Subject: Mobile robot for machine tending

Hello,

We supply automation units to machine-tool builders, who sell them with their machines. We need a mobile manipulator: a six-axis collaborative arm on a laser-navigated vehicle. It drives between machines, picks up parts, carries them and loads them without a fixed cell. We expect to take 300 a year.

The arm must be rated for 10 kg and reach 1350 mm. It comes with a hand for clean, dry parts of up to 4 kg, 25 mm thick where gripped. It works on tables 800 to 1100 mm high, up to 500 mm beyond the front of the vehicle, and needs space on board for parts, 330 x 170 x 40 mm. Some builders will fit their own tools, so the tool face must follow ISO 9409-1-50-4-M6. The vehicle stops only roughly at a station, so the robot has to find the station and the part itself.

It drives at 1.5 m/s on factory floors with edges of up to 4 mm. Apart from the arm, it may be at most 1100 mm long and 900 mm wide, with everything that hangs on it. Our customers' lifts limit it to 250 kg unladen. It must not rock or shift while the arm works at full reach.

It should work for 2 hours between charges and recharge within 3 hours, by itself or from a plug. Nothing on board may exceed 60 V. The arm sees dust and splashed coolant: IP54, please.

People walk and work beside it, so it must be fit for assessment to ISO 3691-4 and ISO 10218. Whoever teaches it must be able to stand outside the arm's sweep.

Please send us your concept with the reasoning behind it.

Kind regards

# The design

**What the arm has to hold**

I take 1350 mm from the shoulder's horizontal axis to the wrist centre: 647 + 600.5 + 102.5. The 10 kg include the hand, with their centre up to 150 mm from the tool face. The worst levers and torques are:

- J5: 98 N x (94 + 150) mm = 24 N m.
- J4: 98 N x 265 mm = 26 N m, plus about 2 for the wrist.
- J3: 98 N x 865 mm = 85 N m, about 130 with the forearm.
- J2: 98 N x 1512 mm = 148 N m, about 280 with the links, whose masses are still estimates.

The hand grips 251 mm from the tool face. A 4 kg part then loads J5 with 39 N x 345 mm = 13.5 N m, and the hand adds about 5.

**Four joint sizes for six axes**

One size throughout would be simplest. But a shoulder module weighs nearly 10 kg, and at the wrist, 1.25 m out, each would load J2 with about 120 N m. Six different sizes would need six sets of castings. I use four: 149 mm across for J1 and J2, 120 for J3, 92 for J4, and 80 for J5 and J6. Encoder rings and drive boards come in two sizes only.

Each module has a frameless 48 V motor and a strain wave reducer. A planetary gearbox with 3 arcminutes of play would let the wrist move 1.2 mm at full reach. Rated torques are 280, 140, 36 and 24 N m. At 150°/s and 75 % efficiency, the shoulder's 1000 W motor gives 750 / 2.62 = 286 N m. J1's output bearing takes 520 N m of tilt.

The shafts are hollow, so power and CAN wires run inside from joint to joint. A ground stainless tube shields them from the rotor and turns the output encoder.

**Holding the arm without power**

A sprung pin drops between six teeth on the rotor. Its solenoid needs only 0.1² x 60 = 0.6 W to hold it clear. The price is up to 60° of rotor travel before a tooth meets the pin: 60 / 121 = 0.5° at the shoulder, or 12 mm at the wrist. At 150°/s that rotor turns at 3000 rpm, so the toothed star sits in a slip clutch and the rotor doesn't stop dead. J2's slips at 460 N m. At J1 that would slew the vehicle, whose tyres resist with 127 N m, so J1 has a softer clutch spring: 75 N instead of 380. It slips at 90 N m and, with a fifth more friction, still under 110. In return the arm swings on after such a stop. Stretched out, with load and rotor, it has about 48 kg m², so from 150°/s that is 48 x 2.62² / 2 / 90 = 1.8 rad, and 2.3 with a fifth less friction.

**Joining modules and links**

Ordinary flange screws would need access from inside the closed modules. Instead, the screws stand preset in one part. The other goes over them by keyholes, twists 11°, and is tightened through a gap. At the shoulder, ten M6 at about 9 kN each hold 90 kN x 0.15 x 61 mm = 820 N m by friction, against a 450 N m peak. A split acetal ring and a stretched rubber band close the gap.

The links are 6063 tubes, 114 and 82 mm across with 3 mm walls, bonded and pinned to their ends. Where the upper tube is bored to 2.5 mm, 450 N m gives 19 MPa, or about 57 at the pin holes, and 6063-T6 yields at about 170.

**Keeping the vehicle on its feet**

Two drive wheels with two casters on the centre line would be lighter. But the tipping line would pass 211 mm from the middle, and the wheels would have to carry the arm's moment. I put four casters at the corners, 580 x 704 mm apart, and spring the two drive wheels between them.

With their 20 mm trail turned inward, the casters stand 270 mm from the centre line. The pieces add up to about 227 kg. With 10 kg of payload and 800 N on the drive wheels, the far casters lift at (2325 - 800) N x 0.27 m = 410 N m sideways, and at an estimated 385 N m ahead. The arm at full reach makes about 280, so the controller caps the moment at 370, stops included.

The wheel springs press with 630 N in all, and the units' own weight makes that 800 N. At a friction of 0.6 the tyres grip with 480 N. The front casters carry about 830 N, and a 4 mm edge under an 80 mm wheel asks for 0.48 x 830 = 400 N. That is 20 N m per wheel; the motors are rated at 23.

The grip also resists yaw: 480 N x 0.264 m = 127 N m. So J1 accelerates with 110 N m at most, although it could give far more.

**Where the arm stands**

In the middle of the deck the arm would lose 252 mm of reach ahead and take the tray's place. I set it 252 mm forward. For a grip 500 mm beyond the bumper on an 1100 mm table, the wrist lies at most 1.0 m from J2's axis, and the two links span 1247 mm. The tray behind is reached with the elbow folded to about 150°.

The foot sits on a steel pad that stands through the deck and is faced after welding. A 15 mm plate below passes the load to two cross tubes, so the sheet deck carries none of it.

**Seeing people, stations and parts**

Two safety scanners at opposite corners look out through a slot round the body. A third looks ahead 87 mm above the floor. From 1.5 m/s at 1 m/s² the vehicle needs 1.13 m for braking alone. A 1.5 m field would leave 0.37 / 1.5 = 0.25 s for the response of scanner and drives, measuring error and worn brakes. That is too little, so I set the field to 2 m: 0.3 s of response takes 0.45 m, and 0.42 m is left for the rest. At full speed the vehicle needs that much free floor ahead, and more if the measured stopping distance asks for it. Rubber safety edges guard front and rear. A docking camera corrects the stop at a station; a depth camera on the hand finds the part, and a code reader beside it reads the tags on station and tray.

**Power and cables**

The 48 V, 50 Ah battery holds 2400 Wh. The arm averages up to 480 W, the 24 V side draws up to 240 and driving takes about 100, which gives 2.9 hours, and 2.3 once age has taken a fifth. The arm's 16 A slow fuse allows full shoulder power for seconds only. A rear contact plate and a socket each take 24 A from a charger outside the vehicle, through 30 A fuses in the battery's inlets. With the vehicle switched on, the 24 V side draws up to 5 A of that, so a full charge takes 50 / 19 = 2.6 hours; 20 A would need 50 / 15 = 3.3.

The camera cables run outside the arm and are tied to every link, so that each loop takes one joint's turn.

**Making 300 a year**

- The 1800 housings are investment cast in A356, then milled. This gives 3.5 to 4 mm walls and ribbed ports. Four steel chills in the shoulder housing's mould cool port bosses that the feeders can't reach.
- The elbow bend is sand cast round a core.
- Flanges, link ends and foot are turned from bar.
- Caps and pendant shells are moulded in PC-ABS with draft.
- The frame is 30 mm square steel tube and laser-cut plate, welded. Covers are 1.5 mm sheet, laser cut and powder coated; the four at the ends are also bent.

Motors, reducers, bearings, wheels, casters, battery, controllers, scanners and gripper are bought.

**Assembly and service**

The frame is two weldments. Wheel units and battery go into the open chassis from above, and the power units from above or from the front. Then the upper frame goes on with six M8 and eight M6 screws, followed by controllers and deck. Modules are built on the bench and coupled from the foot upward; wires are plugged in before the caps close. J1's and J2's modules differ only in the clutch spring, and with J1's spring in J2 the arm would fall. So both modules are marked, and J2's brake has to hold 280 N m on the bench before it is coupled. The battery slides out to the rear once the lower rear cover, one stop and the straps' screws are off.

**Check against the brief**

- 10 kg at 1350 mm: reach met. J2 and J5 have no margin with the load's centre 150 mm beyond the tool face; to be tested. If the weighed links overload either, it needs a larger motor and reducer.
- 4 kg parts, 25 mm thick: met. J5 sees 19 of 24 N m, the pads open to 29 mm, and they hold 2 x 0.7 x 140 = 196 N. The camera's lens ends only 3 mm above the fingertips, so nothing may stand beside the part on that side. In a vice or a full tray something does, so the camera has to move up before release.
- Table heights and 500 mm ahead: met.
- Parts space: met, 376 x 191 mm inside and 45 mm clear above the screw heads. Whether the hand, with its camera, reaches every corner is to be tested.
- Tool face: met, four M6 and a dowel hole on 50 mm round a 31.5 mm bore.
- Finding station and part: to be tested.
- 1.5 m/s: met, as 860°/s on 200 mm wheels gives 1.50. 4 mm edges: met by calculation with the arm folded; stretched out ahead, it loads the front casters too much, and a 10 mm edge would stop the vehicle in any case. So it may drive only with the arm folded, and the model lacks that interlock.
- Size: met, 960 x 782 mm including the stowed pendant and its stop button.
- 250 kg: not shown yet. My budget was 200 kg, and the sum is about 227, an estimate with under a tenth in hand. The first vehicle must be weighed, and its frame lightened if it fails.
- No rocking or shifting: missed when a joint fault drops a brake pin at speed, otherwise to be tested. By calculation it holds, but only within the controller's limits. J1's clutch slips before the tyres do, but J2's has to hold 280 N m, so such a stop can still rock the vehicle. So can J3's, which slips at 205 N m: with the arm upright, that makes an estimated 460 at the floor. The speed of J2 and J3 must be capped where they can't tip the vehicle, which is to be worked out and tested. The model that follows doesn't have this speed cap, and I won't release it without. At 200 kg the casters would lift at 340 N m sideways, so I set the cap on the arm's moment from the weighed vehicle, before the arm first works at full reach. An uneven floor can also leave one of the four rigidly mounted casters in the air. How far the vehicle then rocks has to be worked out; one pair may need a pivoting axle.
- 2 hours' work: met by calculation.
- 3 hours' charge: met by calculation, 2.6 hours with the vehicle switched on, from a charger that gives 24 A. The other 0.4 must cover the taper at the end, which is to be measured. Docking by itself is still to be tested, as the contact plate is at the rear and the docking camera in front. If the rear scanner can't guide it in, it needs a camera there too.
- 60 V: not shown yet. The battery gives 58 V at most, but braking motors can lift that, so the shunts must be set to clamp below 60 V, and tested.
- IP54: to be tested.
- ISO 3691-4 and ISO 10218: to be assessed. Nothing looks low to the rear, so it backs at 0.1 m/s at most. The stowed pendant's holder ends 2 mm above the scanners' slot; 30 mm lower, both would shade a narrow wedge of the scan. The assessment must also count in how far the arm swings on after a fault in J1; if that is too far, J1 must turn more slowly.
- Teaching from outside the sweep: met. The pendant has about 3 m of cable; the fingertips sweep 1.64 m.
- 300 a year: the processes suit that number; the suppliers' capacity is still to be asked.

The outside camera cables bend tightly at the ends of travel, so I treat them as a wearing part. Their bend radius has to be worked out, and their life tested.

design.py (build123d, millimetres) builds the pieces and their assembly, and ends with product, the parts list, where each made piece names the folder of its shop programs. Part 1 of 5:

FILE: design.py
"""Mobile manipulator: a six-axis collaborative arm (10 kg, 1350 mm) on a laser-navigated vehicle with two sprung drive wheels."""
import functools
import math
from collections import defaultdict, namedtuple
from dataclasses import dataclass

from build123d import *


# ---------------------------------------------------------------- arm: axes and pose
SHOULDER_HEIGHT, UPPER_ARM, FOREARM, ELBOW_OFFSET, TOOL_FACE = 163, 647, 600.5, 123.5, 94
ARM_Y = -252
POSE = (3, -0.5, 69, -21.5, 90, 0)  # from the upright zero position
AXIS_RANGE = 175

# ---------------------------------------------------------------- arm: joint modules
Coupling = namedtuple("Coupling", "name d pilot bolts screw length keyhole recess gap key ledge")
BIG = Coupling("Shoulder", 145, 138, 122, 6, 20, 12.5, 7, 12, 3, 139.5)
MID = Coupling("Elbow", 116, 110, 97, 5, 18, 10.5, 6, 9, 3, 110.5)
SLIM = Coupling("Forearm", 89, 83, 72, 4, 14, 8.5, 5, 8, 2.5, 83)
SMALL = Coupling("Wrist", 77, 71.5, 62, 3, 12, 6.8, 5, 8, 2.5, 72)
COUPLING_ANGLES = [18 + 36 * k for k in range(10)]
TWIST, COLLAR, LEDGE, RING_STEP = 11, 2, 1.5, 2.2
STRETCH, SPLIT = 0.9, 0.6  # the rubber bands are moulded so much under size, and draw the sliding rings' split shut
PILOT_PLAY, BOND, SLOT_PLAY = 0.12, 0.15, 0.3  # on the diameter

# Brake, encoders and board come in two sizes
Kit = namedtuple("Kit", "name tube seat grip star ring posts board hub hub_bolts hub_screw screw room notch brake stock liner seal inner_seal support")
Bearing = namedtuple("Bearing", "name bore d width inner outer flange", defaults=(0,))
B6803, B6805, B6005 = Bearing("6803", 17, 26, 5, 19.9, 20.4), Bearing("6805", 25, 37, 7, 28.8, 29.3), Bearing("6005", 25, 47, 12, 32, 32.5)
F6700, F6702 = Bearing("F6700", 10, 15, 4, 12.2, 12.7, 0.8), Bearing("F6702", 15, 21, 4, 17.2, 17.7, 0.8)
Seal, Tube = namedtuple("Seal", "bore d width"), namedtuple("Tube", "d wall")
ARM_KIT = Kit("Arm", 15, 24, 0.05, 28, 42, 39, 104, 36, 27, 3, 4, 56, 26, 325, Tube(15.875, 1.5), Tube(13, 1), Seal(25, 33, 4), Seal(15, 21, 3), F6702)
WRIST_KIT = Kit("Wrist", 10, 16, 0.04, 17, 24, 22, 68, 24, 19, 2, 3, 48, 18, 88, Tube(10.2, 1), Tube(8.5, 0.7), Seal(17, 23, 3), Seal(10, 14, 3), F6700)
Reducer = namedtuple("Reducer", "size ratio d nose length rim bolts screw count screw_length hub hub_length out_bolts out_screw out_length cup grams tilt pilot", defaults=(0,))
Motor = namedtuple("Motor", "d bore shaft watts stator_grams rotor_grams")
GEAR_PILOT, GEAR_COUNTERBORE = 3, 8  # the largest reducer is centred by a pilot, and is screwed on through its large bearing ring


@dataclass(frozen=True)
class Module:
    """A joint module: axis along z, output toward -z, cap toward +z, side port along +x."""
    name: str
    d: float
    wall: float
    nose: float
    port: float
    rim: float
    top: float
    bosses: float
    side: Coupling
    out: Coupling
    kit: Kit
    gear: Reducer
    motor: Motor
    bearing: Bearing
    seat = property(lambda m: m.port - m.side.recess)
    z_flange = property(lambda m: -m.nose - m.out.gap - m.out.recess)
    z_output = property(lambda m: -m.nose - 3)
    z_gear = property(lambda m: m.z_output + m.gear.length)
    z_heads = property(lambda m: m.z_output + 1 + GEAR_COUNTERBORE if m.gear.pilot else m.z_gear - m.gear.rim)
    z_seal = property(lambda m: m.z_gear + GEAR_PILOT * bool(m.gear.pilot))
    z_shaft = property(lambda m: m.z_gear - m.gear.rim - m.kit.inner_seal.width - 0.3)
    z_floor = property(lambda m: m.z_seal + 3 * m.gear.screw - (m.gear.screw > 3))
    z_plate = property(lambda m: m.top - m.kit.room)
    z_front = property(lambda m: m.z_floor - m.bearing.width)
    z_rear = property(lambda m: m.z_plate - 2 - m.bearing.width)
    gear_seat = property(lambda m: m.gear.d + 0.3 * bool(m.gear.pilot))
    cam_seat = property(lambda m: m.kit.seat + m.kit.grip)
    clutch_seat = property(lambda m: m.kit.seat - 0.03)
    journal = property(lambda m: m.bearing.bore + 0.01)
    lead_hole = property(lambda m: 4 * m.kit.screw - 5.5)
    sleeve = property(lambda m: m.motor.d / 2 + m.wall - 0.5)
    leads = property(lambda m: (m.motor.d + m.motor.bore) / 4 + 0.5)


SHOULDER = Module("Shoulder", 149, 4, 92, 93, 81, 104, 66, BIG, BIG, ARM_KIT,
                  Reducer(32, 121, 136, 135.6, 52, 18, 124, 6, 12, 55, 102, 18, 66, 8, 16, 82, 3100, 520, 96), Motor(100, 60, 36, 1000, 1500, 560), B6005)
ELBOW = Module("Elbow", 120, 4, 62, 76, 65, 88, 51, MID, MID, ARM_KIT,
               Reducer(25, 101, 107, 86, 42, 16, 96, 5, 10, 25, 64, 16, 50, 6, 12, 63, 1450, 156), Motor(85, 52, 32, 500, 520, 190), B6805)
FIRST_WRIST = Module("First wrist", 92, 3.5, 69.8, 57, 51, 72, 37, SLIM, SMALL, WRIST_KIT,
                     Reducer(17, 101, 79, 63, 32, 13, 71, 4, 8, 20, 46, 12, 36, 4, 12, 44, 640, 64), Motor(60, 36, 22, 200, 360, 120), B6803)
WRIST = Module("Wrist", 80, 3.5, 44.5, 50, 44.5, 65, 31.5, SMALL, SMALL, WRIST_KIT,
               Reducer(17, 101, 70, 56, 24, 10, 63, 3, 8, 16, 46, 10, 33, 3, 12, 44, 450, 64), Motor(50, 30, 22, 130, 110, 35), B6803)
AXES = (SHOULDER, SHOULDER, ELBOW, FIRST_WRIST, WRIST, WRIST)
RIM_SLOPE, CAP_WALL, CAP_DRAFT, CAP_BOSS = 14, 2, 1.5, 6
RIM_BEAD = (0.4, 1.8, 4.5)  # how far it stands out, and from where to where under the rim
GASKET, GASKET_GAP, GASKET_WIDTH = 2, 1.4, 3.5  # foam, squeezed by 30 %
STANDOFF_ANGLES, PLATE_SCREW_ANGLES, POST_ANGLES = (60, 180, 300), (120, 240), (30, 150, 270)
LEADS_ANGLE, READER_ANGLE, SET_SCREW_ANGLE = 120, 220, 135
# Heights above the motor's end plate
PLATE_RIM, PLATE_WEB, STAR_T, CARRIER_T, POST, PCB_T, WAVE_WASHER = 4, 7, 2, 3, 11, 1.6, 0.7
# The brake's slip clutch, from the rear bearing's inner ring up: backing ring, plate, lining, star, lining, plate, wave spring, encoder ring, snap ring
CLUTCH_Z, CLUTCH_PLATE, LINING, CLUTCH_SPRING, DISC_T, SNAP_RING, SHAFT_END, FLAT, GROOVE, LINING_FRICTION = 0.4, 0.8, 0.5, 1.2, 2, 1.2, 10.4, 0.8, 0.4, 0.35
CLUTCH_STEP, STAR_Z = CLUTCH_Z - 0.3, CLUTCH_Z + CLUTCH_PLATE + LINING
DISC_Z = STAR_Z + STAR_T + LINING + CLUTCH_PLATE + CLUTCH_SPRING
BRAKE_STROKE, BRAKE_POLE_Z, BRAKE_GUIDE, ARMATURE = 2.5, 17.5, 2.96, 5
COIL_OHMS, HOLD_AMPS = 60, 0.1
BRAKE_COLLAR_Z = STAR_Z + STAR_T + BRAKE_STROKE
CARRIER_TOP = POST + CARRIER_T
BOARD_Z = CARRIER_TOP + POST
SET_SCREW_Z, LINER_OUT = CARRIER_TOP + 6, 1.5
# The three half bridges of the large boards stand over a block that leads their heat to the end plate and the housing
BRIDGE_X, HEAT_PAD, HEAT_PAD_T, HEAT_GAP, HEAT_FOOT, HEAT_SCREWS = (-2, 6, 14), (-6, 18, 29, 45), 1, 0.8, 10, ((-9.2, 38.3), (21.3, 33))
POWER_NETS, CAN_NETS, BRAKE_NETS = ("+48V", "GND"), ("CANH", "CANL"), ("COIL", "BRAKE")
ENCODER_NETS, TOOL_NETS = ("+5V", "GND", "A", "B", "+5V", "GND", "CLOCK", "DATA"), ("+24V", "GND", "IO1", "IO2", "IO3", "IO4", "AI1", "AI2")
TOOL_BOARD_SOCKETS = ((3, 5), (2, -5), (-10, 0))

# ---------------------------------------------------------------- arm: links, foot and tool end
FOOT_D, FOOT_T, FOOT_BOLTS, FOOT_SOCKET_Z = 220, 16, 190, 32
FOOT_SEAT = SHOULDER_HEIGHT + SHOULDER.z_flange
UPPER_TUBE, FORE_TUBE, TUBE_WALL, SPIGOT = 114, 82, 3, 30
TUBE_SKIM, LINK_PIN = 1, (6, 8)  # the ends of the tubes are turned true, and flush pins clock and back up each bond
SHOULDER_CONE, ELBOW_END, WRIST_CONE = 48, 24, 36
FOREARM_Z = -ELBOW_OFFSET - ELBOW.z_flange
ELBOW_MOUTH, ELBOW_SOCKET = 92, 24
TOOL_RING, TOOL_BOARD_Z, TOOL_SOCKET_Z, INSULATOR = 8, -26, -15, 0.5
TOOL_Z = -TOOL_FACE - WRIST.z_flange

ADAPTER, GRIPPER, JAW_STROKE, PINION, FINGER = 120, (76, 60, 110), 14, 10, (28, 36, 40)
FINGER_TIP = (15, 12)  # its thickness, and where below the root the taper starts
HAND_SPIGOT, HAND_SCREWS, FINGER_PAD = (26, 30), (18, 32), 1.5
STRAPS = ((194, 50), (140, 75), (400, 60))  # distance along the link, and angle of the cable eye round it
SADDLE = (20, 5.5)  # across and high: the tie mounts for the cameras' cables, on the far flanks of four housings
# For each axis that has one: its angle from the port, its height, and the cables' way over it as (round, along)
SADDLES = {1: (-110, 0, (0, 1)), 2: (95, -50, (0, 1)), 5: (-95, 12, (0, -1)), 6: (95, 0, (0.6, -0.8))}

# ---------------------------------------------------------------- vehicle
HALF_W, HALF_L, CORNER, DECK_Z, DECK_T = 335, 450, 67, 600, 3
RAMP_Y0, RAMP_Y1, TAIL_Z = 170, 365, 525
SLOT_Z0, SLOT_Z1, BAND_Z, BAND_END = 325, 347, 562, -250
COVER_T, COVER_R, LOWER_SEAM, UPPER_SEAM, SEAM_GAP = 1.5, 4, 200, 100, 1
FLOOR_Z, FLOOR_T, SKIRT_Z, SKIRT_INSET = 110, 8, 55, 4
CASTER_ARCH, SKIRT_SLOT = (295, -10, 82), (490, 16)  # from where on the side to where on the corner, and how high; the low scanner's slot
KEY_GAP = 30  # between the skirts, for the key of the wheel screws
BUMPER_Z, BUMPER_H, BUMPER_END, BUMPER_CAP = 116, 26, 368, 14
EDGE_RAIL, EDGE_BARB = (8, 20, 1.6, 10), 0.8  # depth, height, wall and mouth of the C rail that the bumper's foot snaps into
LONG_RAIL, CORNER_RAIL = (500, (-225, -135, -45, 45, 135, 225)), (76, (-24, 24))  # length and screws
EDGE_OUT, SENSORS_OUT = 30, 20  # ahead of the cover: at the 0.1 m/s of docking, the vehicle stops within 10 of the edge's touch
SCREEN, SCREEN_Z, STOP_Z, BUTTON_Z, BUTTON_X = (260, 172), 458, 518, 360, 68
LAMP, LAMP_Z = (70, 24, 4), 580
REAR_STOP_Z, REAR_LAMP_Z = 450, 500
PENDANT, PENDANT_Y, PENDANT_Z, PENDANT_BACK = (355, 235, 54), -232, 469, 16  # so high that pendant and holder clear the scanning slot
PENDANT_BOSS, HANGERS, HANGER_LIFT = 41, ((-80, 75), (80, 75)), 24
TRAY, TRAY_AT = (380, 195, 50), (98, 22)
DECK_SCREWS = [(x, y) for x in (-298, 298) for y in (-320, -118, 80)]
TAIL_POST, TAIL_POST_X = 16, 120  # two square bars on the rear cover rail carry the deck's tail
CABLE_PORTS, ANTENNA = ((65, -105), (192, -105), (-165, -30)), (310, 152)
CAMERA_CABLES, ARM_CABLE, PENDANT_CABLE, GLAND_PITCH = (5, 4.2), 9, 7, 8
GLANDS = {"Camera cable gland": CAMERA_CABLES, "Arm cable gland": (ARM_CABLE,), "Pendant cable gland": (PENDANT_CABLE,)}
CABLE_CLIPS = ((255, -87), (-80, -87))  # the second keeps the pendant's cable off the tray's corner
CLEAT, CLEAT_AT, CLEAT_SCREWS, CLEAT_TURNS = (110, 24, 46, 14), (-170, 88), (-30, 30), 4.5  # span, width, height and lip; behind the arm
# Frame and running gear
TUBE, SHELF_T, PLATE_T, RAIL_Y, CROSS_Y, POST_X = 30, 3, 15, 380, (-357, -147, 120), 215
LUG, LUGS = (TUBE, 25, 10), [(x, y + side * (TUBE + 25) / 2) for y, side in zip(CROSS_Y, (1, -1, 1)) for x in (-POST_X, POST_X)]  # the four next to the arm controller face away from it
ARM_PAD, ARM_PLATE_BAYS, ARM_SEAT = (160, 208), (230, 110), Pos(0, ARM_Y, DECK_Z + GASKET_GAP)
SCAN_WINDOW, SCANNER_SHIM = (8, 22), 1.5
LOW_SCANNER, LOW_SCANNER_PLATE, LOW_SCANNER_SCREWS = (0, -402, FLOOR_Z - FLOOR_T), (100, 68, 3), (84, 44)
UPSTAND, SOFFIT_T, BAY_SEAL = (235, 377, 27), 1, (6, 10, 4.5)  # half width, half length and height of the wall behind the slot; its foam free, high and squeezed
SCANNER_Z = SLOT_Z0 - SHELF_T - SCANNER_SHIM
RAIL_X = HALF_W - COVER_T - TUBE / 2
LOW_RAIL_Z, MID_RAIL_Z, DECK_RAIL_Z = FLOOR_Z + TUBE / 2, SLOT_Z0 - SHELF_T - TUBE / 2, DECK_Z - DECK_T - PLATE_T / 2
TOP_TUBE_Z = DECK_Z - DECK_T - PLATE_T - TUBE / 2
RAIL_SCREWS, SHELF_SCREWS, DECK_RAIL_SCREWS = (-300, -240, -160, 160, 240, 300), (-270, -70, 70, 270), (-345, -280, -130, -70, 20, 115)
COVER_RAIL, COVER_RAIL_Z, COVER_RAIL_SCREWS = (8, 530, 25), 375, (-255, -20, 20, 255)
TAIL_POSTS = [(side * TAIL_POST_X, HALF_L - COVER_T - COVER_RAIL[0] - TAIL_POST / 2) for side in (-1, 1)]
WHEEL_D, WHEEL_W, CARRIER_X, CARRIER_W, GUIDE_Y, GUIDE_BOSS, SPRING_LENGTH, DROOP, BUMP = 200, 50, 195, 40, 78, 74, 70, 10, 15
BUSH_D, BUSH_LENGTH, BUSH_FLANGE, BUSH_BOLTS = 28, 37, 6, 38  # LMK16UU
POST_D, POST_SPIGOT, POST_SOCKET, BRIDGE_T, STAY, STAY_SCREWS = 16, (12, 7), 3, 8, (72, 3), (-25, 25)
GUARD, GUARD_T, GUARD_FOOT, GUARD_SCREWS = (297, 110, 222), 1.5, (183, 25), [(x, y) for x in (30, 165) for y in (-94, 94)]  # outer end, half length and top of a wheel guard
GUIDE_X = CARRIER_X + CARRIER_W / 2
GUIDE_LENGTH = DROOP + GUIDE_BOSS + 2 * BUSH_FLANGE + SPRING_LENGTH
BOSS_FOOT = FLOOR_Z + DROOP + BUSH_FLANGE - WHEEL_D / 2
CASTER_D, CASTER_TRAIL, CASTER_BOLTS, CASTERS = 80, 20, (50, 54), [(x, y, FLOOR_Z - FLOOR_T) for x in (-290, 290) for y in (-352, 352)]
SCANNERS, SHELF_PORTS, END_PORTS, EDGE_LEAD = ((-240, -408), (240, 408)), ((-193, -250), (193, -250)), ((0, -317), (0, 345)), (100, BUMPER_Z)
BATTERY, BATTERY_Y, STRAP_Y, STRAP_PAD, STOP_ANGLE = (400, 220, 170), 272, 88, (6, 4), (120, 25, 3)  # the pad free and squeezed
BATTERY_SOCKETS, BATTERY_DATA = {"main": (-50, 120), "charge": (10, 120), "dock": (30, 50)}, (25, 105)
Unit = namedtuple("Unit", "text grams finish size at sockets")
SIGNAL, SIGNALS, SUPPLY = "pluggable 3.81 4", "Micro-Fit 2x4", "pluggable 5.08 2"
UNITS = {
    "Fuse box": Unit("DC distribution block 58 V with 40 A main fuse and 6 A converter fuse", 450, "black plastic", (130, 60, 40), (200, -305, FLOOR_Z),
                     {"converter": (SUPPLY, -48, -15), "contactor": ("SB50", -25, 12), "battery": ("SB50", 30, -15)}),
    "Contactor": Unit("two-channel safety contactor unit 48 V 80 A, two 24 V coils, mirror contacts, outlet fuses 20 A for the wheels and 25 A for the arm", 900, "grey plastic", (130, 70, 55), (200, -205, FLOOR_Z),
                      {"in": ("SB50", -25, 20), "wheels": ("XT90", -50, -20), "arm": ("SB50", 35, 20), "coils": (SIGNAL, 10, -20)}),
    "Wheel drive": Unit("two-axis servo drive 48 V 2 x 15 A with separate 24 V supply for logic, encoders and brakes, CANopen, two-channel safe stop input, brake release input, encoder outputs, braking shunt",
                        1300, "black paint", (220, 80, 45), (-60, -210, FLOOR_Z),
                        {"left motor": ("M12 power 4", -35, 20), "left encoder": ("M12 8", 0, 20), "right encoder": ("M12 8", 55, 20), "right motor": ("M12 power 4", 90, 20),
                         "can": (SIGNAL, -85, -20), "safety": ("Micro-Fit 2x6", 45, -28), "in": ("XT90", 85, -20), "logic": (SUPPLY, 0, -20), "release": (SIGNAL, -85, 20)}),
    "Converter": Unit("DC-DC converter 48 V to 24 V 240 W, second outlet fused at 3 A", 700, "aluminium", (130, 60, 40), (-60, -305, FLOOR_Z),
                      {"out": (SUPPLY, -40, 0), "wheels": (SUPPLY, 0, 10), "in": (SUPPLY, 40, -15)}),
    "Arm controller": Unit("arm controller 48 V DC 1500 W with separate 24 V logic supply, safety I/O, 16 A slow outlet fuse, PoE port and braking shunt", 9500, "dark grey paint", (370, 210, 110), (0, -12, SLOT_Z0),
                           {"arm": ("Mini-Fit 2x3", 170, -92), "pendant": ("Micro-Fit 2x6", -165, -18), "camera": ("RJ45", 52, -88), "reader": (SIGNAL, 80, -88),
                            "in": ("SB50", 150, 40), "safety": (SIGNALS, -25, -80), "logic": (SUPPLY, 5, -80), "net": ("RJ45", -60, 80)}),
    "Navigation PC": Unit("fanless industrial PC 24 V 60 W with Wi-Fi, PoE switch and two CAN ports", 2400, "black paint", (300, 110, 55), (0, 205, SLOT_Z0),
                          {"in": (SUPPLY, -130, -35), "can": (SIGNAL, -130, 0), "safety": ("RJ45", -130, 35), "screen": ("RJ45", -95, 0), "dock": ("RJ45", -95, 35),
                           "arm": ("RJ45", -60, -10), "front scan": ("RJ45", -60, 35), "rear scan": ("RJ45", 0, 35), "battery": (SIGNAL, 30, 35), "fan": ("Micro-Fit 2", 60, 35), "antenna": ("SMA", 130, -20)}),
    "Safety controller": Unit("safety controller 24 V, 16 two-channel inputs, speed monitor for two encoders, safe outputs, signal outputs, fused 24 V outlets", 900, "yellow plastic", (280, 100, 50), (0, -240, SLOT_Z0),
                              {"left stop": (SIGNALS, -120, -25), "start": (SIGNAL, -85, -25), "front scanner": (SIGNALS, -45, -25), "range": (SIGNAL, -15, -25), "front edge": (SIGNAL, 15, -25),
                               "obstacle": (SIGNAL, 50, -25), "key": (SIGNAL, 85, -25), "right stop": (SIGNALS, 120, -25), "in": (SUPPLY, -120, 5), "pc": (SUPPLY, -120, 35),
                               "net": ("RJ45", -80, 25), "arm": (SIGNALS, -25, 25), "logic": (SUPPLY, 5, 25), "wheels": ("Micro-Fit 2x6", 45, 3),
                               "rear scanner": (SIGNALS, 80, 25), "rear edge": (SIGNAL, 120, 35), "coils": (SIGNAL, 120, 5),
                               "rear left stop": (SIGNALS, -52, 35), "rear right stop": (SIGNALS, 45, 35), "low scanner": (SIGNALS, -32, 0), "sounder": (SIGNAL, 0, 0)}),
}

# ---------------------------------------------------------------- fasteners
PITCH = {2: 0.4, 2.5: 0.45, 3: 0.5, 4: 0.7, 5: 0.8, 6: 1, 8: 1.25, 10: 1.5}
CLEAR = {2: 2.4, 2.5: 2.9, 3: 3.4, 4: 4.5, 5: 5.5, 6: 6.6, 8: 9, 10: 11}
CAP_HEAD = {2: 3.8, 2.5: 4.5, 3: 5.5, 4: 7, 5: 8.5, 6: 10, 8: 13, 10: 16}
RIVET_NUT = {4: (6, 11, 6), 6: (9, 14.5, 8)}  # hole, length, length of thread
CAPTIVE_WASHER = {3: (6, 0.6), 4: (8, 0.8), 5: (10, 1), 6: (12, 1.6)}
HEX_HEAD = {3: (5.5, 2), 4: (7, 2.8), 5: (8, 3.5), 6: (10, 4)}
UP, DOWN, LEFT, RIGHT, FRONT, BACK = (0, 0, 1), (0, 0, -1), (-1, 0, 0), (1, 0, 0), (0, -1, 0), (0, 1, 0)


# ================================================================ features that many pieces share
DRAWING = []


def piece(make):
    """Builds a piece once, and keeps its turned outline, hole table and threads with it."""
    @functools.cache
    @functools.wraps(make)
    def built(*sizes):
        DRAWING.append({"outline": None, "holes": [], "threads": []})
        part = make(*sizes)
        part.drawing = DRAWING.pop()
        return part
    return built


def polar(r, angle, z=0):
    return (r * math.cos(math.radians(angle)), r * math.sin(math.radians(angle)), z)


def circle_of(d, count, z, start=0):
    return [polar(d / 2, start + 360 * k / count, z) for k in range(count)]


def corners_of(dx, dy, z, x=0, y=0):
    return [(x + i * dx / 2, y + k * dy / 2, z) for i in (-1, 1) for k in (-1, 1)]


def rounded(corners):
    """Corners (u, v), (u, v, chamfer) or (u, v, -radius) as points, each with the radius that leads to it (+ is anticlockwise)."""
    points = []
    for before, corner, after in zip(corners[-1:] + corners[:-1], corners, corners[1:] + corners[:1]):
        at, size = Vector(*corner[:2]), corner[2] if len(corner) > 2 else 0
        if not size:
            points.append((at.X, at.Y, 0))
            continue
        back, on = (Vector(*before[:2]) - at).normalized(), (Vector(*after[:2]) - at).normalized()
        leg = size if size > 0 else -size / math.tan(math.radians(back.get_angle(on)) / 2)
        a, b = at + back * leg, at + on * leg
        points += [(a.X, a.Y, 0), (b.X, b.Y, 0 if size > 0 else math.copysign(size, on.cross(back).Z))]
    return points


def outline(plane, *corners):
    points = rounded(corners)
    with BuildSketch(plane) as sketch:
        with BuildLine():
            for a, b in zip(points[-1:] + points[:-1], points):
                RadiusArc(a[:2], b[:2], -b[2]) if b[2] else Line(a[:2], b[:2])
        make_face()
    return sketch.sketch


def both_sides(half, across=0):
    """The corners of one half, and their mirror images in u (0) or v (1)."""
    return [*half, *[(*c[:across], -c[across], *c[across + 1:]) for c in half[::-1]]]


def half_section(*corners):
    """A turned outline of corners (r, z)."""
    if DRAWING and not DRAWING[-1]["outline"]:
        DRAWING[-1]["outline"] = rounded(corners)
    return outline(Plane.XZ, *corners)


def bent_strip(plane, path, t, radius):
    """The edge of a bent sheet, which lies to the left of its path."""
    path = [Vector(*p) for p in path]
    left = [Vector(UP).cross(b - a).normalized() for a, b in zip(path, path[1:])]
    near, far = [], []
    for at, a, b in zip(path, left[:1] + left, left + left[-1:]):
        turn, other = a.cross(b).Z, at + (a + b) * (t / (1 + a.dot(b)))
        radii = (0, 0) if abs(turn) < 1e-6 else (radius + t, radius) if turn > 0 else (radius, radius + t)
        near.append((at.X, at.Y, -radii[0]))
        far.append((other.X, other.Y, -radii[1]))
    return outline(plane, *near, *far[::-1])


def ring_section(bore, d, z0, z1, edge=0):
    return half_section((bore / 2, z0, edge * bool(bore)), (d / 2, z0, edge), (d / 2, z1, edge), (bore / 2, z1, edge * bool(bore)))


def rod(d, start, way, length):
    return Solid.make_cylinder(d / 2, length, Plane(start, z_dir=way))


def block(x0, x1, y0, y1, z0, z1):
    return Solid.make_box(x1 - x0, y1 - y0, z1 - z0, Plane((x0, y0, z0)))


def thread(male, d, start, way, length, pitch=None):
    DRAWING[-1]["threads"].append({"male": male, "d": d, "pitch": pitch or PITCH[d], "from": tuple(start), "to": tuple(Vector(start) + Vector(way) * length)})


def holes(points, way, d, depth, fit="drill", blind=False, sink=None, pitch=None):
    """Drilled, reamed or tapped holes; sink is a counterbore (d, depth). Blind ones end in the drill's point."""
    pitch = (pitch or PITCH[d]) if fit == "tap" else 0
    core = d - (0.2 if fit == "ream" else pitch)
    drilled = depth + blind * (1 if fit == "ream" else 1.6 * pitch)
    tool = Solid.make_cylinder(d / 2, depth)
    if blind:
        tool = tool.fuse(Solid.make_cylinder(core / 2, drilled), Solid.make_cone(core / 2, 0, core / 2 * math.tan(math.radians(20)), Plane.XY.offset(drilled)))
    if sink:
        tool = tool.fuse(Solid.make_cylinder(sink[0] / 2, sink[1]))
    add([Plane(p, z_dir=way) * tool for p in points], mode=Mode.SUBTRACT)
    DRAWING[-1]["holes"].append(dict(at=[tuple(p) for p in points], way=tuple(way), d=d, core=core, depth=depth, drilled=drilled, fit=fit, blind=blind, sink=sink, pitch=pitch))
    for p in points if pitch else ():
        thread(False, d, p, way, depth, pitch)


def taper(r0, r1, z0, z1, x=0, y=0):
    return Solid.make_cone(r0, r1, z1 - z0, Plane((x, y, z0)))


# ================================================================ standard parts
@piece
def make_screw(standard, d, length):
    with BuildPart() as screw:
        if standard == "ISO4017":
            flats, head = HEX_HEAD[d]
            with BuildSketch():
                RegularPolygon(flats / 2, 6, major_radius=False, rotation=30)
            extrude(amount=head)
        else:
            if standard == "ISO4762":
                head, key = d, 0.8 * d
                revolve(half_section((0, 0), (CAP_HEAD[d] / 2, 0), (CAP_HEAD[d] / 2, head), (0, head)), Axis.Z)
            elif standard == "ISO7049":
                head, key = 0.83 * d, 0.6 * d
                revolve(half_section((0, 0), (0.95 * d, 0), (0.95 * d, 0.48 * d), (0.62 * d, head), (0, head)), Axis.Z)
            else:
                head, key = 0.55 * d, 0.6 * d
                revolve(half_section((0, 0), (0.95 * d, 0), (0.87 * d, 0.22 * d), (0.42 * d, head), (0, head)), Axis.Z)
            with BuildSketch(Plane.XY.offset(head)):
                RegularPolygon(key / 2, 6, major_radius=False)
            extrude(amount=-0.55 * head, mode=Mode.SUBTRACT)
        tip = 0.8 * d * (standard == "ISO7049")
        add(rod(d, (0, 0, 0), DOWN, length - tip))
        if tip:
            add(taper(0.1 * d, d / 2, -length, tip - length))
    return screw.part


@piece
def make_coupling_screw(d, length):
    """Hexagon screw with a captive hard washer, ISO 10644, whose underside is z = 0. It bridges the keyhole's slot with about 150 MPa."""
    (flats, head), (washer, t) = HEX_HEAD[d], CAPTIVE_WASHER[d]
    with BuildPart() as screw:
        revolve(half_section((0, t - length), (d / 2, t - length), (d / 2, 0), (washer / 2, 0), (washer / 2, t), (0, t)), Axis.Z)
        with BuildSketch(Plane.XY.offset(t)):
            RegularPolygon(flats / 2, 6, major_radius=False, rotation=30)
        extrude(amount=head)
        thread(True, d, (0, 0, 0), DOWN, length - t)
    return screw.part


@piece
def make_set_screw(d, length):
    with BuildPart() as screw:
        revolve(half_section((0, -length), (d / 2, -length, d / 8), (d / 2, 0), (0, 0)), Axis.Z)
        with BuildSketch():
            RegularPolygon(0.225 * d, 6, major_radius=False)
        extrude(amount=-0.6 * d, mode=Mode.SUBTRACT)
    return screw.part


@piece
def make_standoff(d, length, stud):
    with BuildPart() as standoff:
        with BuildSketch():
            RegularPolygon(HEX_HEAD[d][0] / 2, 6, major_radius=False, rotation=30)
        extrude(amount=length)
        add(rod(d, (0, 0, 0), DOWN, stud))
        thread(True, d, (0, 0, 0), DOWN, stud)
        holes([(0, 0, length)], DOWN, d, 8, "tap")
    return standoff.part


@piece
def make_rivet_nut(d):
    """Drawn without its flush head and the bulge that setting raises behind the wall"""
    hole, length, threaded = RIVET_NUT[d]
    with BuildPart() as nut:
        add(rod(hole, (0, 0, 0), DOWN, length))
        holes([(0, 0, 0)], DOWN, CLEAR[d], length - threaded)
        holes([(0, 0, threaded - length)], DOWN, d, threaded, "tap")
    return nut.part


@piece
def make_ring(bore, d, length, edge=0):
    with BuildPart() as ring:
        revolve(ring_section(bore, d, 0, length, edge), Axis.Z)
    return ring.part


@piece
def make_bearing_ring(b, outer):
    """The outer ring carries the balls, drawn as a bead that runs in the inner ring's groove"""
    r, rim = (b.outer / 2, b.d / 2) if outer else (b.inner / 2, b.bore / 2)
    top = [(rim, b.width - b.flange), (rim + 0.75, b.width - b.flange), (rim + 0.75, b.width)] if outer and b.flange else [(rim, b.width, 0.3)]
    with BuildPart() as ring:
        revolve(half_section((rim, 0, 0.3), *top, (r, b.width), (r, 0.7 * b.width), (b.inner / 2 - 0.7 + 0.02 * outer, b.width / 2), (r, 0.3 * b.width), (r, 0)), Axis.Z)
    return ring.part


@piece
def make_shaft_seal(s):
    """Its lip faces the grease, toward -z."""
    bore, r = s.bore / 2, s.d / 2
    with BuildPart() as seal:
        revolve(half_section((r - 0.8, 0), (r, 0), (r, s.width, 0.3), (bore + 0.7, s.width), (bore, 1), (bore, 0.5), (bore + 0.5, 0.5), (r - 0.8, s.width - 1)), Axis.Z)
    return seal.part


@piece
def make_snap_ring(shaft):
    with BuildPart() as ring:
        revolve(ring_section(shaft - 2 * GROOVE, shaft + 2.8, 0, SNAP_RING), Axis.Z)
        add(block(0, shaft, -1, 1, 0, SNAP_RING), mode=Mode.SUBTRACT)
    return ring.part


# ================================================================ joint modules
def port_plane(m):
    """The seating face of the side port: z out of the port, x toward the position screw."""
    return Plane((m.seat, 0, 0), x_dir=UP, z_dir=RIGHT)


def rim_plane(m, lift=0):
    slope = math.radians(RIM_SLOPE)
    return Plane((m.d / 2, 0, m.rim + lift), x_dir=(math.cos(slope), 0, math.sin(slope)), z_dir=(-math.sin(slope), 0, math.cos(slope)))


def above_rim(m, lift=0):
    return rim_plane(m, lift) * block(-400, 400, -400, 400, 0, 400)


def port_holes(c, plane):
    """The screw ring of a coupling, and its radial position screw."""
    holes([plane.from_local_coords(polar(c.bolts / 2, a)) for a in COUPLING_ANGLES], -plane.z_dir, c.screw,
          c.length - CAPTIVE_WASHER[c.screw][1] - c.recess - COLLAR + 1.5 * PITCH[c.screw], "tap", blind=True)
    holes([plane.from_local_coords((c.d / 2, 0, c.recess / 2))], -plane.x_dir, c.key, (c.d - c.pilot) / 2 + 0.5, "tap")


def port_pockets(m):
    """What lies between the ten radial and two round ribs of a port."""
    c, rib = m.side, m.wall - 1.5
    with BuildSketch(port_plane(m)) as pockets:
        Circle(c.pilot / 2 - 1.5)
        Circle(0.33 * c.d + rib / 2, mode=Mode.SUBTRACT)
        Circle(0.33 * c.d - rib / 2)
        with PolarLocations(c.d / 4, 10, COUPLING_ANGLES[0]):
            Rectangle(c.d / 2, rib, mode=Mode.SUBTRACT)
        with PolarLocations(c.bolts / 2 + 5, 10, COUPLING_ANGLES[0]):
            SlotCenterToCenter(10, 2 * c.screw + 0.5, mode=Mode.SUBTRACT)
        Circle(0.15 * c.d + rib, mode=Mode.SUBTRACT)
        Circle(0.15 * c.d)
    return pockets.sketch


def nose_skim(m):
    """The shallow step, with its curved edge, from the barrel down to the nose."""
    with BuildPart() as skim:
        with BuildSketch(Plane.XZ):
            with BuildLine():
                edge, low = m.d / 2 + 1, -m.side.d / 2 - 5
                ThreePointArc((edge, low), (0, low + 0.17 * m.d), (-edge, low + 0.06 * m.d))
                Polyline((-edge, low + 0.06 * m.d), (-edge, -2 * m.nose), (edge, -2 * m.nose), (edge, low))
            make_face()
        extrude(amount=m.d, both=True)
        add(rod(m.side.d, (0, 0, 0), DOWN, 3 * m.nose), mode=Mode.SUBTRACT)
    return skim.part


def housing_skin(m, stock=0):
    """Barrel and port, blended, with the bead under the slanted rim, and the stepped nose."""
    with BuildPart() as skin:
        Cylinder(m.d / 2, 3 * m.d, rotation=(0, 0, 180))
        add(Solid.make_cylinder(m.side.d / 2, m.port + stock, port_plane(m).offset(-m.seat)))
        fillet([e for e in skin.edges() if e.geom_type == GeomType.BSPLINE], 4)
        add((Rot(0, 0, 180) * rod(m.d + 2 * RIM_BEAD[0], (0, 0, 0), UP, m.top) & above_rim(m, -RIM_BEAD[2])) - above_rim(m, -RIM_BEAD[1]))
        add([above_rim(m), nose_skim(m), rod(2 * m.d, (0, 0, -m.nose - LEDGE - stock), DOWN, 2 * m.d)], mode=Mode.SUBTRACT)
    return skin.part


def gear_room(m, stock=0):
    """The reducer's seat"""
    r, lip, end = m.gear_seat / 2 - stock, m.kit.seal.d / 2 - stock, -m.nose - LEDGE - stock
    with BuildPart() as room:
        revolve(half_section((0, end), *([(r, end)] if stock else [(r + 0.4, end), (r, end + 0.4)]), (r, m.z_gear - stock), (lip, m.z_gear - stock),
                             (lip, m.z_front - WAVE_WASHER + stock), (0, m.z_front - WAVE_WASHER + stock)), Axis.Z)
    return room.part


def motor_room(m, stock=0):
    """Front bearing seat, stator sleeve, and the wire channel round it with five screw bosses"""
    bearing, stator, inside, lead = m.bearing.d / 2 - stock, m.motor.d / 2, m.d / 2 - m.wall, 0 if stock else 0.5
    z0, top = m.z_front - WAVE_WASHER + stock, m.z_plate - PLATE_RIM + stock
    with BuildPart() as room:
        revolve(half_section((0, z0), (bearing, z0), (bearing, m.z_floor, lead), (stator - 1.5, m.z_floor), (stator - 1.5, m.z_floor + 5 + stock), (stator - stock, m.z_floor + 5 + stock),
                             (stator - stock, top, lead), (m.sleeve, top), (m.sleeve, m.z_floor, -1.5), (inside, m.z_floor, -1.5), (inside, m.top), (0, m.top)), Axis.Z)
        add([Rot(0, 0, a) * block(m.sleeve - 1, m.d, -m.kit.screw, m.kit.screw, m.z_gear, top) for a in STANDOFF_ANGLES + PLATE_SCREW_ANGLES], mode=Mode.SUBTRACT)
    return room.part


def port_room(m, stock=0):
    """The port's recess, the pockets between its ribs, and the wire opening."""
    c = m.side
    with BuildPart() as room:
        extrude(Pos(2, 0, 0) * port_pockets(m), amount=0.32 * m.d, dir=LEFT)
        Cylinder(m.d / 2 + 0.5, 2 * m.d, rotation=(0, 0, 180), mode=Mode.SUBTRACT)
        with BuildSketch(port_plane(m).offset(2)):
            SlotCenterPoint((0.14 * c.d, 0), (0.2 * c.d, 0), 0.18 * c.d)
        extrude(amount=m.sleeve - m.seat - 1)
        add(Solid.make_cylinder(c.pilot / 2 - stock, c.recess, port_plane(m).offset(stock)))
    return room.part


@piece
def make_housing(m):
    c, g, end = m.side, m.gear, -m.nose - LEDGE
    with BuildPart() as housing:
        add(block(-m.d, m.port, -m.d, m.d, end, m.top - 1))
        revolve(ring_section(c.ledge, m.d + 2, end, -m.nose), Axis.Z, mode=Mode.SUBTRACT)
        add([gear_room(m), motor_room(m)], mode=Mode.SUBTRACT)
        if g.pilot:
            add(rod(g.pilot, (0, 0, m.z_gear), UP, GEAR_PILOT), mode=Mode.SUBTRACT)
        add(port_plane(m) * taper(c.pilot / 2 - 0.5, c.pilot / 2 + 0.5, c.recess - 1, c.recess), mode=Mode.SUBTRACT)
        holes(circle_of(g.bolts, g.count, m.z_gear), UP, g.screw, g.screw_length - m.z_gear + m.z_heads + 1.5 * PITCH[g.screw], "tap", blind=True)
        holes([polar(m.bosses, a, m.z_plate - PLATE_RIM) for a in STANDOFF_ANGLES + PLATE_SCREW_ANGLES], DOWN, m.kit.screw, 7.5, "tap", blind=True)
        port_holes(c, port_plane(m))
        add(port_room(m), mode=Mode.SUBTRACT)
        add(housing_skin(m), mode=Mode.INTERSECT)
    return housing.part


def cap_cone(m, grow):
    """The cap's drafted wall, grown or shrunk."""
    slope = math.tan(math.radians(CAP_DRAFT))
    top = m.d / 2 - 1.5 + grow
    return taper(top + slope * m.top, top, 0, m.top + min(grow, 0))


def cap_outside(m):
    with BuildPart() as outside:
        add(cap_cone(m, 0))
        fillet(outside.edges().sort_by(Axis.Z)[-1], 3)
        add(cap_cone(m, 3.3) - above_rim(m, GASKET_GAP + 1.7))
        add(above_rim(m, -1.5), mode=Mode.INTERSECT)
    return outside.part


def cap_room(m):
    with BuildPart() as room:
        add(cap_cone(m, -CAP_WALL))
        fillet(room.edges().sort_by(Axis.Z)[-1], 1)
        add(cap_cone(m, 1.7) - above_rim(m, GASKET_GAP))
        boss = max(0.95 * m.kit.screw + 2.4, m.d / 2 - 1 - CAP_WALL - m.bosses)
        add([taper(boss, boss + 0.2, m.top - CAP_BOSS, m.top, *polar(m.bosses, a)[:2]) for a in STANDOFF_ANGLES], mode=Mode.SUBTRACT)
    return room.part


def cap_recesses(m):
    """Screw wells, and the row of grooves across the top."""
    d, field, pitch = m.kit.screw, m.bosses - 2 * m.kit.screw + 1, m.d / 14
    with BuildPart() as recesses:
        for x, y, _ in (polar(m.bosses, a) for a in STANDOFF_ANGLES):
            add([taper(0.95 * d + 0.3, 0.95 * d + 0.5, m.top - CAP_BOSS + CAP_WALL, m.top + 1, x, y), taper(CLEAR[d] / 2, CLEAR[d] / 2 + 0.1, m.top - CAP_BOSS, m.top, x, y)])
        with BuildSketch(Plane.XY.offset(m.top - 0.6)):
            for k in range(-4, 5):
                with Locations((k * pitch, 0)):
                    Rectangle(0.4 * pitch, 2 * math.sqrt(field ** 2 - (k * pitch) ** 2))
        extrude(amount=2)
    return recesses.part


@piece
def make_cap(m):
    with BuildPart() as cap:
        add(cap_outside(m))
        add(cap_room(m), mode=Mode.SUBTRACT)
        add(cap_recesses(m), mode=Mode.SUBTRACT)
    return cap.part


def gasket_place(m):
    return rim_plane(m).location * Pos(-m.d / 2 / math.cos(math.radians(RIM_SLOPE)), 0)


@piece
def make_cap_gasket(m):
    """Self-adhesive foam on the slanted rim, drawn at its free thickness"""
    longer = m.d / math.cos(math.radians(RIM_SLOPE)) - m.d
    with BuildPart() as gasket:
        with BuildSketch():
            SlotCenterToCenter(longer, m.d - 1)
            SlotCenterToCenter(longer, m.d - 1 - 2 * GASKET_WIDTH, mode=Mode.SUBTRACT)
        extrude(amount=GASKET)
    return gasket.part


def keyhole_rim(c, d):
    """Pilot and collar of a keyhole flange whose face lies at z = 0; the collar carries the sliding ring."""
    pilot = (c.pilot - PILOT_PLAY) / 2
    return ((pilot, 0, 0.5), (pilot, c.recess + 0.3), (d / 2 - RING_STEP, c.recess + 0.3), (d / 2 - RING_STEP, c.recess + COLLAR))


def keyholes(c):
    """The screw heads pass the round ends; a twist takes the shanks into the slots."""
    with BuildSketch() as slots:
        for a in COUPLING_ANGLES:
            shank, head = Vector(polar(c.bolts / 2, a)), Vector(polar(c.bolts / 2, a + TWIST))
            SlotCenterPoint((shank + head) / 2, shank, c.screw + SLOT_PLAY)
            with Locations(head):
                Circle(c.keyhole / 2)
    return slots.sketch


def key_notch(c):
    with BuildSketch() as notch:
        with Locations((c.pilot / 2, 0)):
            SlotCenterToCenter(5.2, c.key + 0.1)
    return notch.sketch


def hub_screw_length(k):
    return 3 * k.hub_screw - 1


@piece
def make_output_flange(m):
    """The hub's threads keep clear of the pilot: they pass inside it in the arm, and end under it in the wrist"""
    c, g, k, blind = m.out, m.gear, m.kit, m.kit is WRIST_KIT
    height, neck, recess = m.z_output - m.z_flange, c.bolts / 2 - c.keyhole / 2 - 1.5, k.hub_screw + 2.2
    with BuildPart() as flange:
        revolve(half_section((k.hub / 2, 0, 0.3), *keyhole_rim(c, m.side.d), (neck, c.recess + COLLAR), (neck, height, 0.5), (k.hub / 2 - 2.02, height),
                             (k.hub / 2 - 2.02, height + 2, 0.4), (k.tube / 2 + 2, height + 2), (k.tube / 2 + 2, recess, 0.3), (k.hub / 2, recess)), Axis.Z)
        extrude(keyholes(c), amount=c.recess + COLLAR, mode=Mode.SUBTRACT)
        extrude(key_notch(c), amount=c.recess - 0.5, mode=Mode.SUBTRACT)
        holes(circle_of(g.out_bolts, 8, 0, 22.5), UP, CLEAR[g.out_screw], height, sink=(CAP_HEAD[g.out_screw] + 0.5, g.out_screw + 0.3))
        holes(circle_of(k.hub_bolts, 3, recess), UP, k.hub_screw, hub_screw_length(k) - 2 + 1.5 * PITCH[k.hub_screw] if blind else height + 2 - recess, "tap", blind)
    return flange.part


def tube_bore(k):
    return k.stock.d - 2 * k.stock.wall


@piece
def make_tube_hub(k):
    bore = tube_bore(k) / 2
    with BuildPart() as hub:
        revolve(half_section((bore, 0, -1), (k.hub / 2 - 0.1, 0, 0.3), (k.hub / 2 - 0.1, 2), (k.tube / 2 + 1.985, 2), (k.tube / 2 + 1.985, 10, 0.3),
                             (k.tube / 2 + 0.02, 10, 0.3), (k.tube / 2 + 0.02, 1.5), (bore, 1.5)), Axis.Z)
        holes(circle_of(k.hub_bolts, 3, 0), UP, CLEAR[k.hub_screw], 2)
    return hub.part


def hub_to_board(m):
    return m.z_plate + BOARD_Z - m.z_flange - m.kit.hub_screw - 0.2


@piece
def make_output_shaft(m):
    """Ground tube: it runs in the rotor's seal and in a ball bearing under the output encoder"""
    with BuildPart() as shaft:
        revolve(ring_section(tube_bore(m.kit), m.kit.tube - 0.01, 0, round(hub_to_board(m) - 2), 0.3), Axis.Z)
    return shaft.part


def race(m):
    """The V of the crossed roller bearing, from the output face inward."""
    r, z, depth = m.gear.hub / 2, m.z_output + m.gear.hub_length / 2 + 0.5, m.gear.hub_length / 4
    return ((r, z - depth), (r + depth, z), (r, z + depth))


@piece
def make_circular_spline(m):
    """The reducer's fixed part: rigid ring and outer race"""
    g, front = m.gear, m.z_output + 1
    back = [(g.pilot / 2 - 0.01, m.z_gear), (g.pilot / 2 - 0.01, m.z_seal - 0.3, 0.4), (g.cup / 2 + 0.2, m.z_seal - 0.3)] if g.pilot else [(g.cup / 2 + 0.2, m.z_gear)]
    with BuildPart() as spline:
        revolve(half_section((g.hub / 2 + 0.05, front), (g.nose / 2, front), (g.nose / 2, m.z_gear - g.rim), (g.d / 2 - 0.02, m.z_gear - g.rim), (g.d / 2 - 0.02, m.z_gear, 1),
                             *back, (g.cup / 2 + 0.2, m.z_gear - g.rim), (g.hub / 2 + 0.05, m.z_gear - g.rim),
                             *[(r + 0.05, z) for r, z in race(m)[::-1]]), Axis.Z)
        holes(circle_of(g.bolts, g.count, m.z_gear), DOWN, CLEAR[g.screw], m.z_gear - m.z_heads)
        if g.pilot:
            holes(circle_of(g.bolts, g.count, front), UP, CAP_HEAD[g.screw] + 0.4, GEAR_COUNTERBORE)
    return spline.part


@piece
def make_flexspline(m):
    """The reducer's output: inner race and flexible cup"""
    g, back = m.gear, m.z_output + m.gear.hub_length
    with BuildPart() as cup:
        revolve(half_section((m.kit.hub / 2 - 2, m.z_output), (g.hub / 2, m.z_output), *race(m), (g.hub / 2, back), (g.cup / 2, back), (g.cup / 2, m.z_gear - 1),
                             (g.cup / 2 - 0.6, m.z_gear - 1), (g.cup / 2 - 0.6, back), (m.kit.hub / 2 - 2, back)), Axis.Z)
        holes(circle_of(g.out_bolts, 8, m.z_output, 22.5), UP, g.out_screw, g.hub_length - 2, "tap")
    return cup.part


@piece
def make_wave_generator(m):
    """Cam and thin bearing"""
    r, z0, z1 = m.gear.cup / 2 - 0.7, m.z_gear - m.gear.rim, m.z_gear - 1
    with BuildPart() as cam:
        revolve(half_section((m.kit.seat / 2, z0), (m.kit.seat / 2 + 4, z0), (m.kit.seat / 2 + 4, z0 + 2), (r, z0 + 2), (r, z1), (m.kit.seat / 2, z1, 0.5)), Axis.Z)
    return cam.part


@piece
def make_stator(m):
    """Lamination stack with potted end turns"""
    bore, r, z0, z1 = m.motor.bore / 2, m.motor.d / 2 - 0.02, m.z_floor + 5, m.z_plate - PLATE_WEB - 5
    with BuildPart() as stator:
        revolve(half_section((bore, z0), (bore + 1, z0), (bore + 1, z0 - 3.5), (r - 2.5, z0 - 3.5), (r - 2.5, z0), (r, z0, 0.5),
                             (r, z1), (r - 1.5, z1), (r - 1.5, z1 + 3.5), (bore + 1, z1 + 3.5), (bore + 1, z1), (bore, z1)), Axis.Z)
    return stator.part

@piece
def make_rotor_shaft(m):
    """Hollow shaft of tempered bar, with a seal's pocket in front and two flats for the clutch plates; the seats of cam, bearings and clutch are ground"""
    k, plate = m.kit, m.z_plate
    bore, cam, journal, shoulder, magnets, clutch = k.tube / 2 + 0.5, m.cam_seat / 2, m.journal / 2, m.bearing.inner / 2 - 0.2, m.motor.shaft / 2 - 0.03, m.clutch_seat / 2
    lead, root, groove, pocket = k.seat / 2 - 0.1, k.seat / 2 - GROOVE, plate + DISC_Z + DISC_T, m.z_shaft + k.inner_seal.width
    with BuildPart() as shaft:
        revolve(half_section((bore, pocket), (k.inner_seal.d / 2, pocket), (k.inner_seal.d / 2, m.z_shaft, 0.3), (lead, m.z_shaft, 0.3), (lead, m.z_gear - m.gear.rim - 0.5),
                             (cam, m.z_gear - m.gear.rim), (cam, m.z_gear - 1), (journal, m.z_gear - 1, 0.2), (journal, m.z_floor), (shoulder, m.z_floor), (shoulder, m.z_floor + 1.5),
                             (magnets + 1.5, m.z_floor + 1.5), (magnets + 1.5, m.z_floor + 4), (magnets, m.z_floor + 4), (magnets, m.z_rear - 1.5, 0.5), (shoulder, m.z_rear - 1.5),
                             (shoulder, m.z_rear), (journal, m.z_rear), (journal, plate + CLUTCH_STEP, 0.2), (clutch, plate + CLUTCH_STEP), (clutch, groove - 0.3), (root, groove - 0.3),
                             (root, groove + SNAP_RING), (lead, groove + SNAP_RING), (lead, plate + SHAFT_END, 0.3), (bore, plate + SHAFT_END)), Axis.Z)
        add([Rot(0, 0, a) * block(k.seat / 2 - FLAT, k.seat, -k.seat, k.seat, plate + CLUTCH_STEP, plate + SHAFT_END) for a in (90, 270)], mode=Mode.SUBTRACT)
    return shaft.part


def wire_notch(m):
    with BuildSketch() as notch:
        with Locations((m.motor.d / 2 + 21, 0)):
            RectangleRounded(40, m.kit.notch, 4)
    return notch.sketch


@piece
def make_end_plate(m):
    """Closes the motor, holds the rear bearing and guides the brake pin; its top is z = 0."""
    b, k, r = m.bearing, m.kit, m.bosses + m.kit.screw + (m is not SHOULDER) * 0.5
    hub = [(b.d / 2 + 4, -2 - b.width), (b.d / 2 + 4, -PLATE_WEB)] if 2 + b.width > PLATE_WEB else []
    with BuildPart() as plate:
        revolve(half_section((b.d / 2, -2 - b.width, 0.4), *hub, (m.motor.d / 2 - 0.02, -PLATE_WEB, 0.5), (m.motor.d / 2 - 0.02, -PLATE_RIM), (r, -PLATE_RIM), (r, 0, 0.4),
                             (b.d / 2 - 1.5, 0), (b.d / 2 - 1.5, -2), (b.d / 2, -2)), Axis.Z)
        extrude(wire_notch(m), amount=-PLATE_RIM, mode=Mode.SUBTRACT)
        holes([polar(m.bosses, a) for a in STANDOFF_ANGLES + PLATE_SCREW_ANGLES], DOWN, CLEAR[k.screw], PLATE_RIM)
        holes([polar(k.posts, a) for a in POST_ANGLES], DOWN, 3, PLATE_WEB, "tap")
        holes([polar(m.leads, LEADS_ANGLE)], DOWN, m.lead_hole, PLATE_WEB)
        holes([polar(k.star + 2, k.brake)], DOWN, 3, PLATE_WEB, "ream")
        if k is ARM_KIT:
            holes([(*p, 0) for p in HEAT_SCREWS], DOWN, 3, PLATE_WEB, "tap")
    return plate.part


@piece
def make_brake_star(k):
    """Six teeth, which the collar of the brake pin blocks. It rides on the rotor shaft between the two linings of the slip clutch"""
    with BuildPart() as star:
        with BuildSketch():
            Circle(k.star - 4)
            with PolarLocations(k.star - 4, 6, k.brake + 30):
                RectangleRounded(7, 5, 0.8)
        extrude(amount=STAR_T)
        holes([(0, 0, STAR_T)], DOWN, k.seat, STAR_T, "ream")
    return star.part


def clutch_d(k):
    """Backing ring, plates, linings and spring are all this wide: the force goes straight through the stack, and no plate is bent."""
    return round(1.38 * k.seat)


@piece
def make_backing_ring(k):
    """Stands on the rear bearing's inner ring, and carries the lower clutch plate over its whole face"""
    b = B6805 if k is ARM_KIT else B6803
    bore, foot, r = b.bore / 2 + 0.05, b.inner / 2 - 0.1, clutch_d(k) / 2
    with BuildPart() as ring:
        revolve(half_section((bore, -2, 0.3), (foot, -2), (foot, -1.6), (r, -1.6), (r, CLUTCH_Z), (bore, CLUTCH_Z)), Axis.Z)
    return ring.part


def clutch_force(m, slip):
    """What the wave spring must press with, for two linings to slip at this torque of the joint."""
    return 5 * round(1000 * slip / m.gear.ratio / (2 * LINING_FRICTION * (clutch_d(m.kit) + m.kit.seat) / 4) / 5)


@piece
def make_keyed_disc(k, d, t, play):
    """A ring that the rotor shaft's two flats drive"""
    with BuildPart() as disc:
        with BuildSketch() as bore:
            Circle((k.seat + play) / 2)
            Rectangle(d, k.seat - 2 * FLAT + 0.2, mode=Mode.INTERSECT)
        with BuildSketch() as face:
            Circle(d / 2)
            add(bore.sketch, mode=Mode.SUBTRACT)
        extrude(face.sketch, amount=t)
    return disc.part


@piece
def make_brake_pin():
    """The solenoid's armature, guided in the end plate alone. It is drawn pulled up; without current the spring drops its collar between the star's teeth"""
    tip, under, guide = BRAKE_STROKE - PLATE_WEB, BRAKE_COLLAR_Z - STAR_T, BRAKE_GUIDE / 2
    with BuildPart() as pin:
        revolve(half_section((0, tip), (guide, tip, 0.3), (guide, BRAKE_STROKE), (1.8, BRAKE_STROKE), (1.8, under), (4.5, under, 0.3), (4.5, BRAKE_COLLAR_Z),
                             (3, BRAKE_COLLAR_Z), (3, BRAKE_COLLAR_Z + 1.5), (ARMATURE / 2, BRAKE_COLLAR_Z + 2), (ARMATURE / 2, BRAKE_POLE_Z, 0.3), (0, BRAKE_POLE_Z)), Axis.Z)
    return pin.part


@piece
def make_solenoid():
    """The board gives its 1130 turns the full 48 V for 30 ms: 1.6 N across the open gap (0.85 N hot, at 44 V) against the spring's 0.5 N, while the motor backs the tooth off the pin.
    It then chops to 0.1 A and 0.6 W: 4 N against 0.95 N. The bore leaves 0.25 of air round the armature, more than the carrier can shift"""
    with BuildPart() as solenoid:
        revolve(half_section((0, -CARRIER_T), (4, -CARRIER_T), (4, 0), (6, 0), (6, 9.5, 0.5), (0, 9.5)), Axis.Z)
        holes([(0, 0, -CARRIER_T)], UP, ARMATURE + 0.5, BRAKE_POLE_Z - POST)
        thread(True, 8, (0, 0, 0), DOWN, CARRIER_T, 0.75)
    return solenoid.part


def reader_screws(k, z):
    return [(Rot(0, 0, READER_ANGLE) * Pos(k.ring / 2 + 5.5, y, z)).position for y in (-5.5, 5.5)]


@piece
def make_reader(tapped):
    """An encoder's read head; its face is x = 0"""
    with BuildPart() as reader:
        add(block(0, 8, -8, 8, 0, 5))
        holes([(5, y, 5) for y in (-5.5, 5.5)], DOWN, *((2, 5, "tap") if tapped else (CLEAR[2], 5)))
    return reader.part


@piece
def make_carrier(k):
    """Carries both read heads, the solenoid and the output shaft's bearing"""
    with BuildPart() as carrier:
        with BuildSketch():
            Circle(k.star - 1)
            for a in POST_ANGLES:
                SlotCenterPoint(polar(k.posts / 2, a), polar(k.posts, a), 10)
            SlotCenterPoint(polar(k.star / 2 + 1, k.brake), polar(k.star + 2, k.brake), 14)
            with Locations(Rot(0, 0, READER_ANGLE) * Pos(k.ring / 2, 0)):
                RectangleRounded(19, 19, 3)
        extrude(amount=CARRIER_T)
        holes([(0, 0, CARRIER_T)], DOWN, k.support.d + 0.02, CARRIER_T, "ream")  # room for retaining compound
        holes([polar(k.posts, a, CARRIER_T) for a in POST_ANGLES], DOWN, 3.2, CARRIER_T)
        holes(reader_screws(k, CARRIER_T), DOWN, CLEAR[2], CARRIER_T)
        holes([polar(k.star + 2, k.brake, CARRIER_T)], DOWN, 8, CARRIER_T, "tap", pitch=0.75)
    return carrier.part


@piece
def make_output_ring(k):
    """Magnetic track on a steel hub. The hub stands on the bearing's inner ring, which sets its height at the read head, and a set screw holds it"""
    bore, foot, hub, z = k.tube / 2, k.support.inner / 2 - 0.1, k.tube / 2 + 3.5, CARRIER_TOP + k.support.flange
    with BuildPart() as ring:
        revolve(half_section((bore, z, 0.2), (foot, z), (foot, z + 0.4), (k.ring / 2, z + 0.4), (k.ring / 2, z + 3.4), (hub, z + 3.4), (hub, SET_SCREW_Z + 1.8), (bore, SET_SCREW_Z + 1.8)), Axis.Z)
        holes([(hub, 0, SET_SCREW_Z)], LEFT, 2, 3.7, "tap")
    return ring.part


@piece
def make_heat_block():
    """10 W from the bridges lose 3 K in the pad and 4 K in the block"""
    x0, x1, y0, y1 = HEAT_PAD
    with BuildPart() as heat:
        extrude(outline(Plane.XY, (x0, y0), (x1 + 7.5, y0, -2), (x1 + 7.5, y0 + 7, -2), (x1, y1), (x0 - 7.5, y1, -2), (x0 - 7.5, y0 + 7, -2)), amount=BOARD_Z - HEAT_GAP, dir=UP)
        add([block(x, x + 8, y0, y1, HEAT_FOOT, BOARD_Z) for x in (x0 - 8, x1)], mode=Mode.SUBTRACT)
        holes([(*p, HEAT_FOOT) for p in HEAT_SCREWS], DOWN, CLEAR[3], HEAT_FOOT)
    return heat.part


@piece
def make_pad(x0, x1, y0, y1, t):
    """Soft sheet, drawn at its free thickness."""
    with BuildPart() as pad:
        add(block(x0, x1, y0, y1, 0, t))
    return pad.part


def board_notches(k):
    """Angle, width and depth of the notches for wires and standoffs."""
    wires = [(0, k.notch, 7), (k.brake, 5, 4), (LEADS_ANGLE, 4 * k.screw - 4, 6), (READER_ANGLE, 16, 4)]
    return wires + [(a, 2 * k.screw + 2, 6.5) for a in STANDOFF_ANGLES]


def board_sockets(k):
    """Place and facing of power in and out, CAN in and out, motor, brake, encoders, and of the large board's fused outlet for the wrist."""
    r, back = k.board / 2, 5 * k.screw - 0.5
    return [((r - back, -1.5 * k.screw), 0), ((back - r - 2, 0), 0), ((r - 12.5, 1.6 * k.screw), 0), ((-0.15 * r, -0.45 * r), -90),
            (polar(r - back + 1, LEADS_ANGLE)[:2], LEADS_ANGLE), (polar(r - 9, k.brake)[:2], k.brake), (polar(r - 9, READER_ANGLE)[:2], READER_ANGLE), ((back - r, -11), 0)]


@piece
def make_drive_board(k):
    with BuildPart() as board:
        with BuildSketch():
            Circle(k.board / 2)
            Circle(k.tube / 2 + 1, mode=Mode.SUBTRACT)
            for angle, width, depth in board_notches(k):
                with Locations(Rot(0, 0, angle) * Pos(k.board / 2, 0)):
                    RectangleRounded(2 * depth, width, 2, mode=Mode.SUBTRACT)
        extrude(amount=PCB_T)
        holes([polar(k.posts, a, PCB_T) for a in POST_ANGLES], DOWN, 3.2, PCB_T)
    return board.part


@piece
def make_sliding_ring(c):
    """A split ring over the screw gap; z = 0 lies toward the port."""
    r, width = c.d / 2 - RING_STEP + 0.1, c.gap - 0.6
    with BuildPart() as ring:
        revolve(half_section((r, 0), (r + 1, 0), (r + 1, c.gap / 2), (r + 1.6, c.gap / 2), (r + 1.6, width), (c.ledge / 2 + 0.1, width), (c.ledge / 2 + 0.1, COLLAR), (r, COLLAR)), Axis.Z)
        add(block(-c.d, 0, -SPLIT / 2, SPLIT / 2, -1, c.gap), mode=Mode.SUBTRACT)
    return ring.part


# ================================================================ foot, links and tool end
def port_rim(c):
    """Recess and rim of a turned port whose seating face lies at z = 0."""
    return ((c.d / 2, c.recess, 0.3), (c.pilot / 2, c.recess, 0.5), (c.pilot / 2, 0))
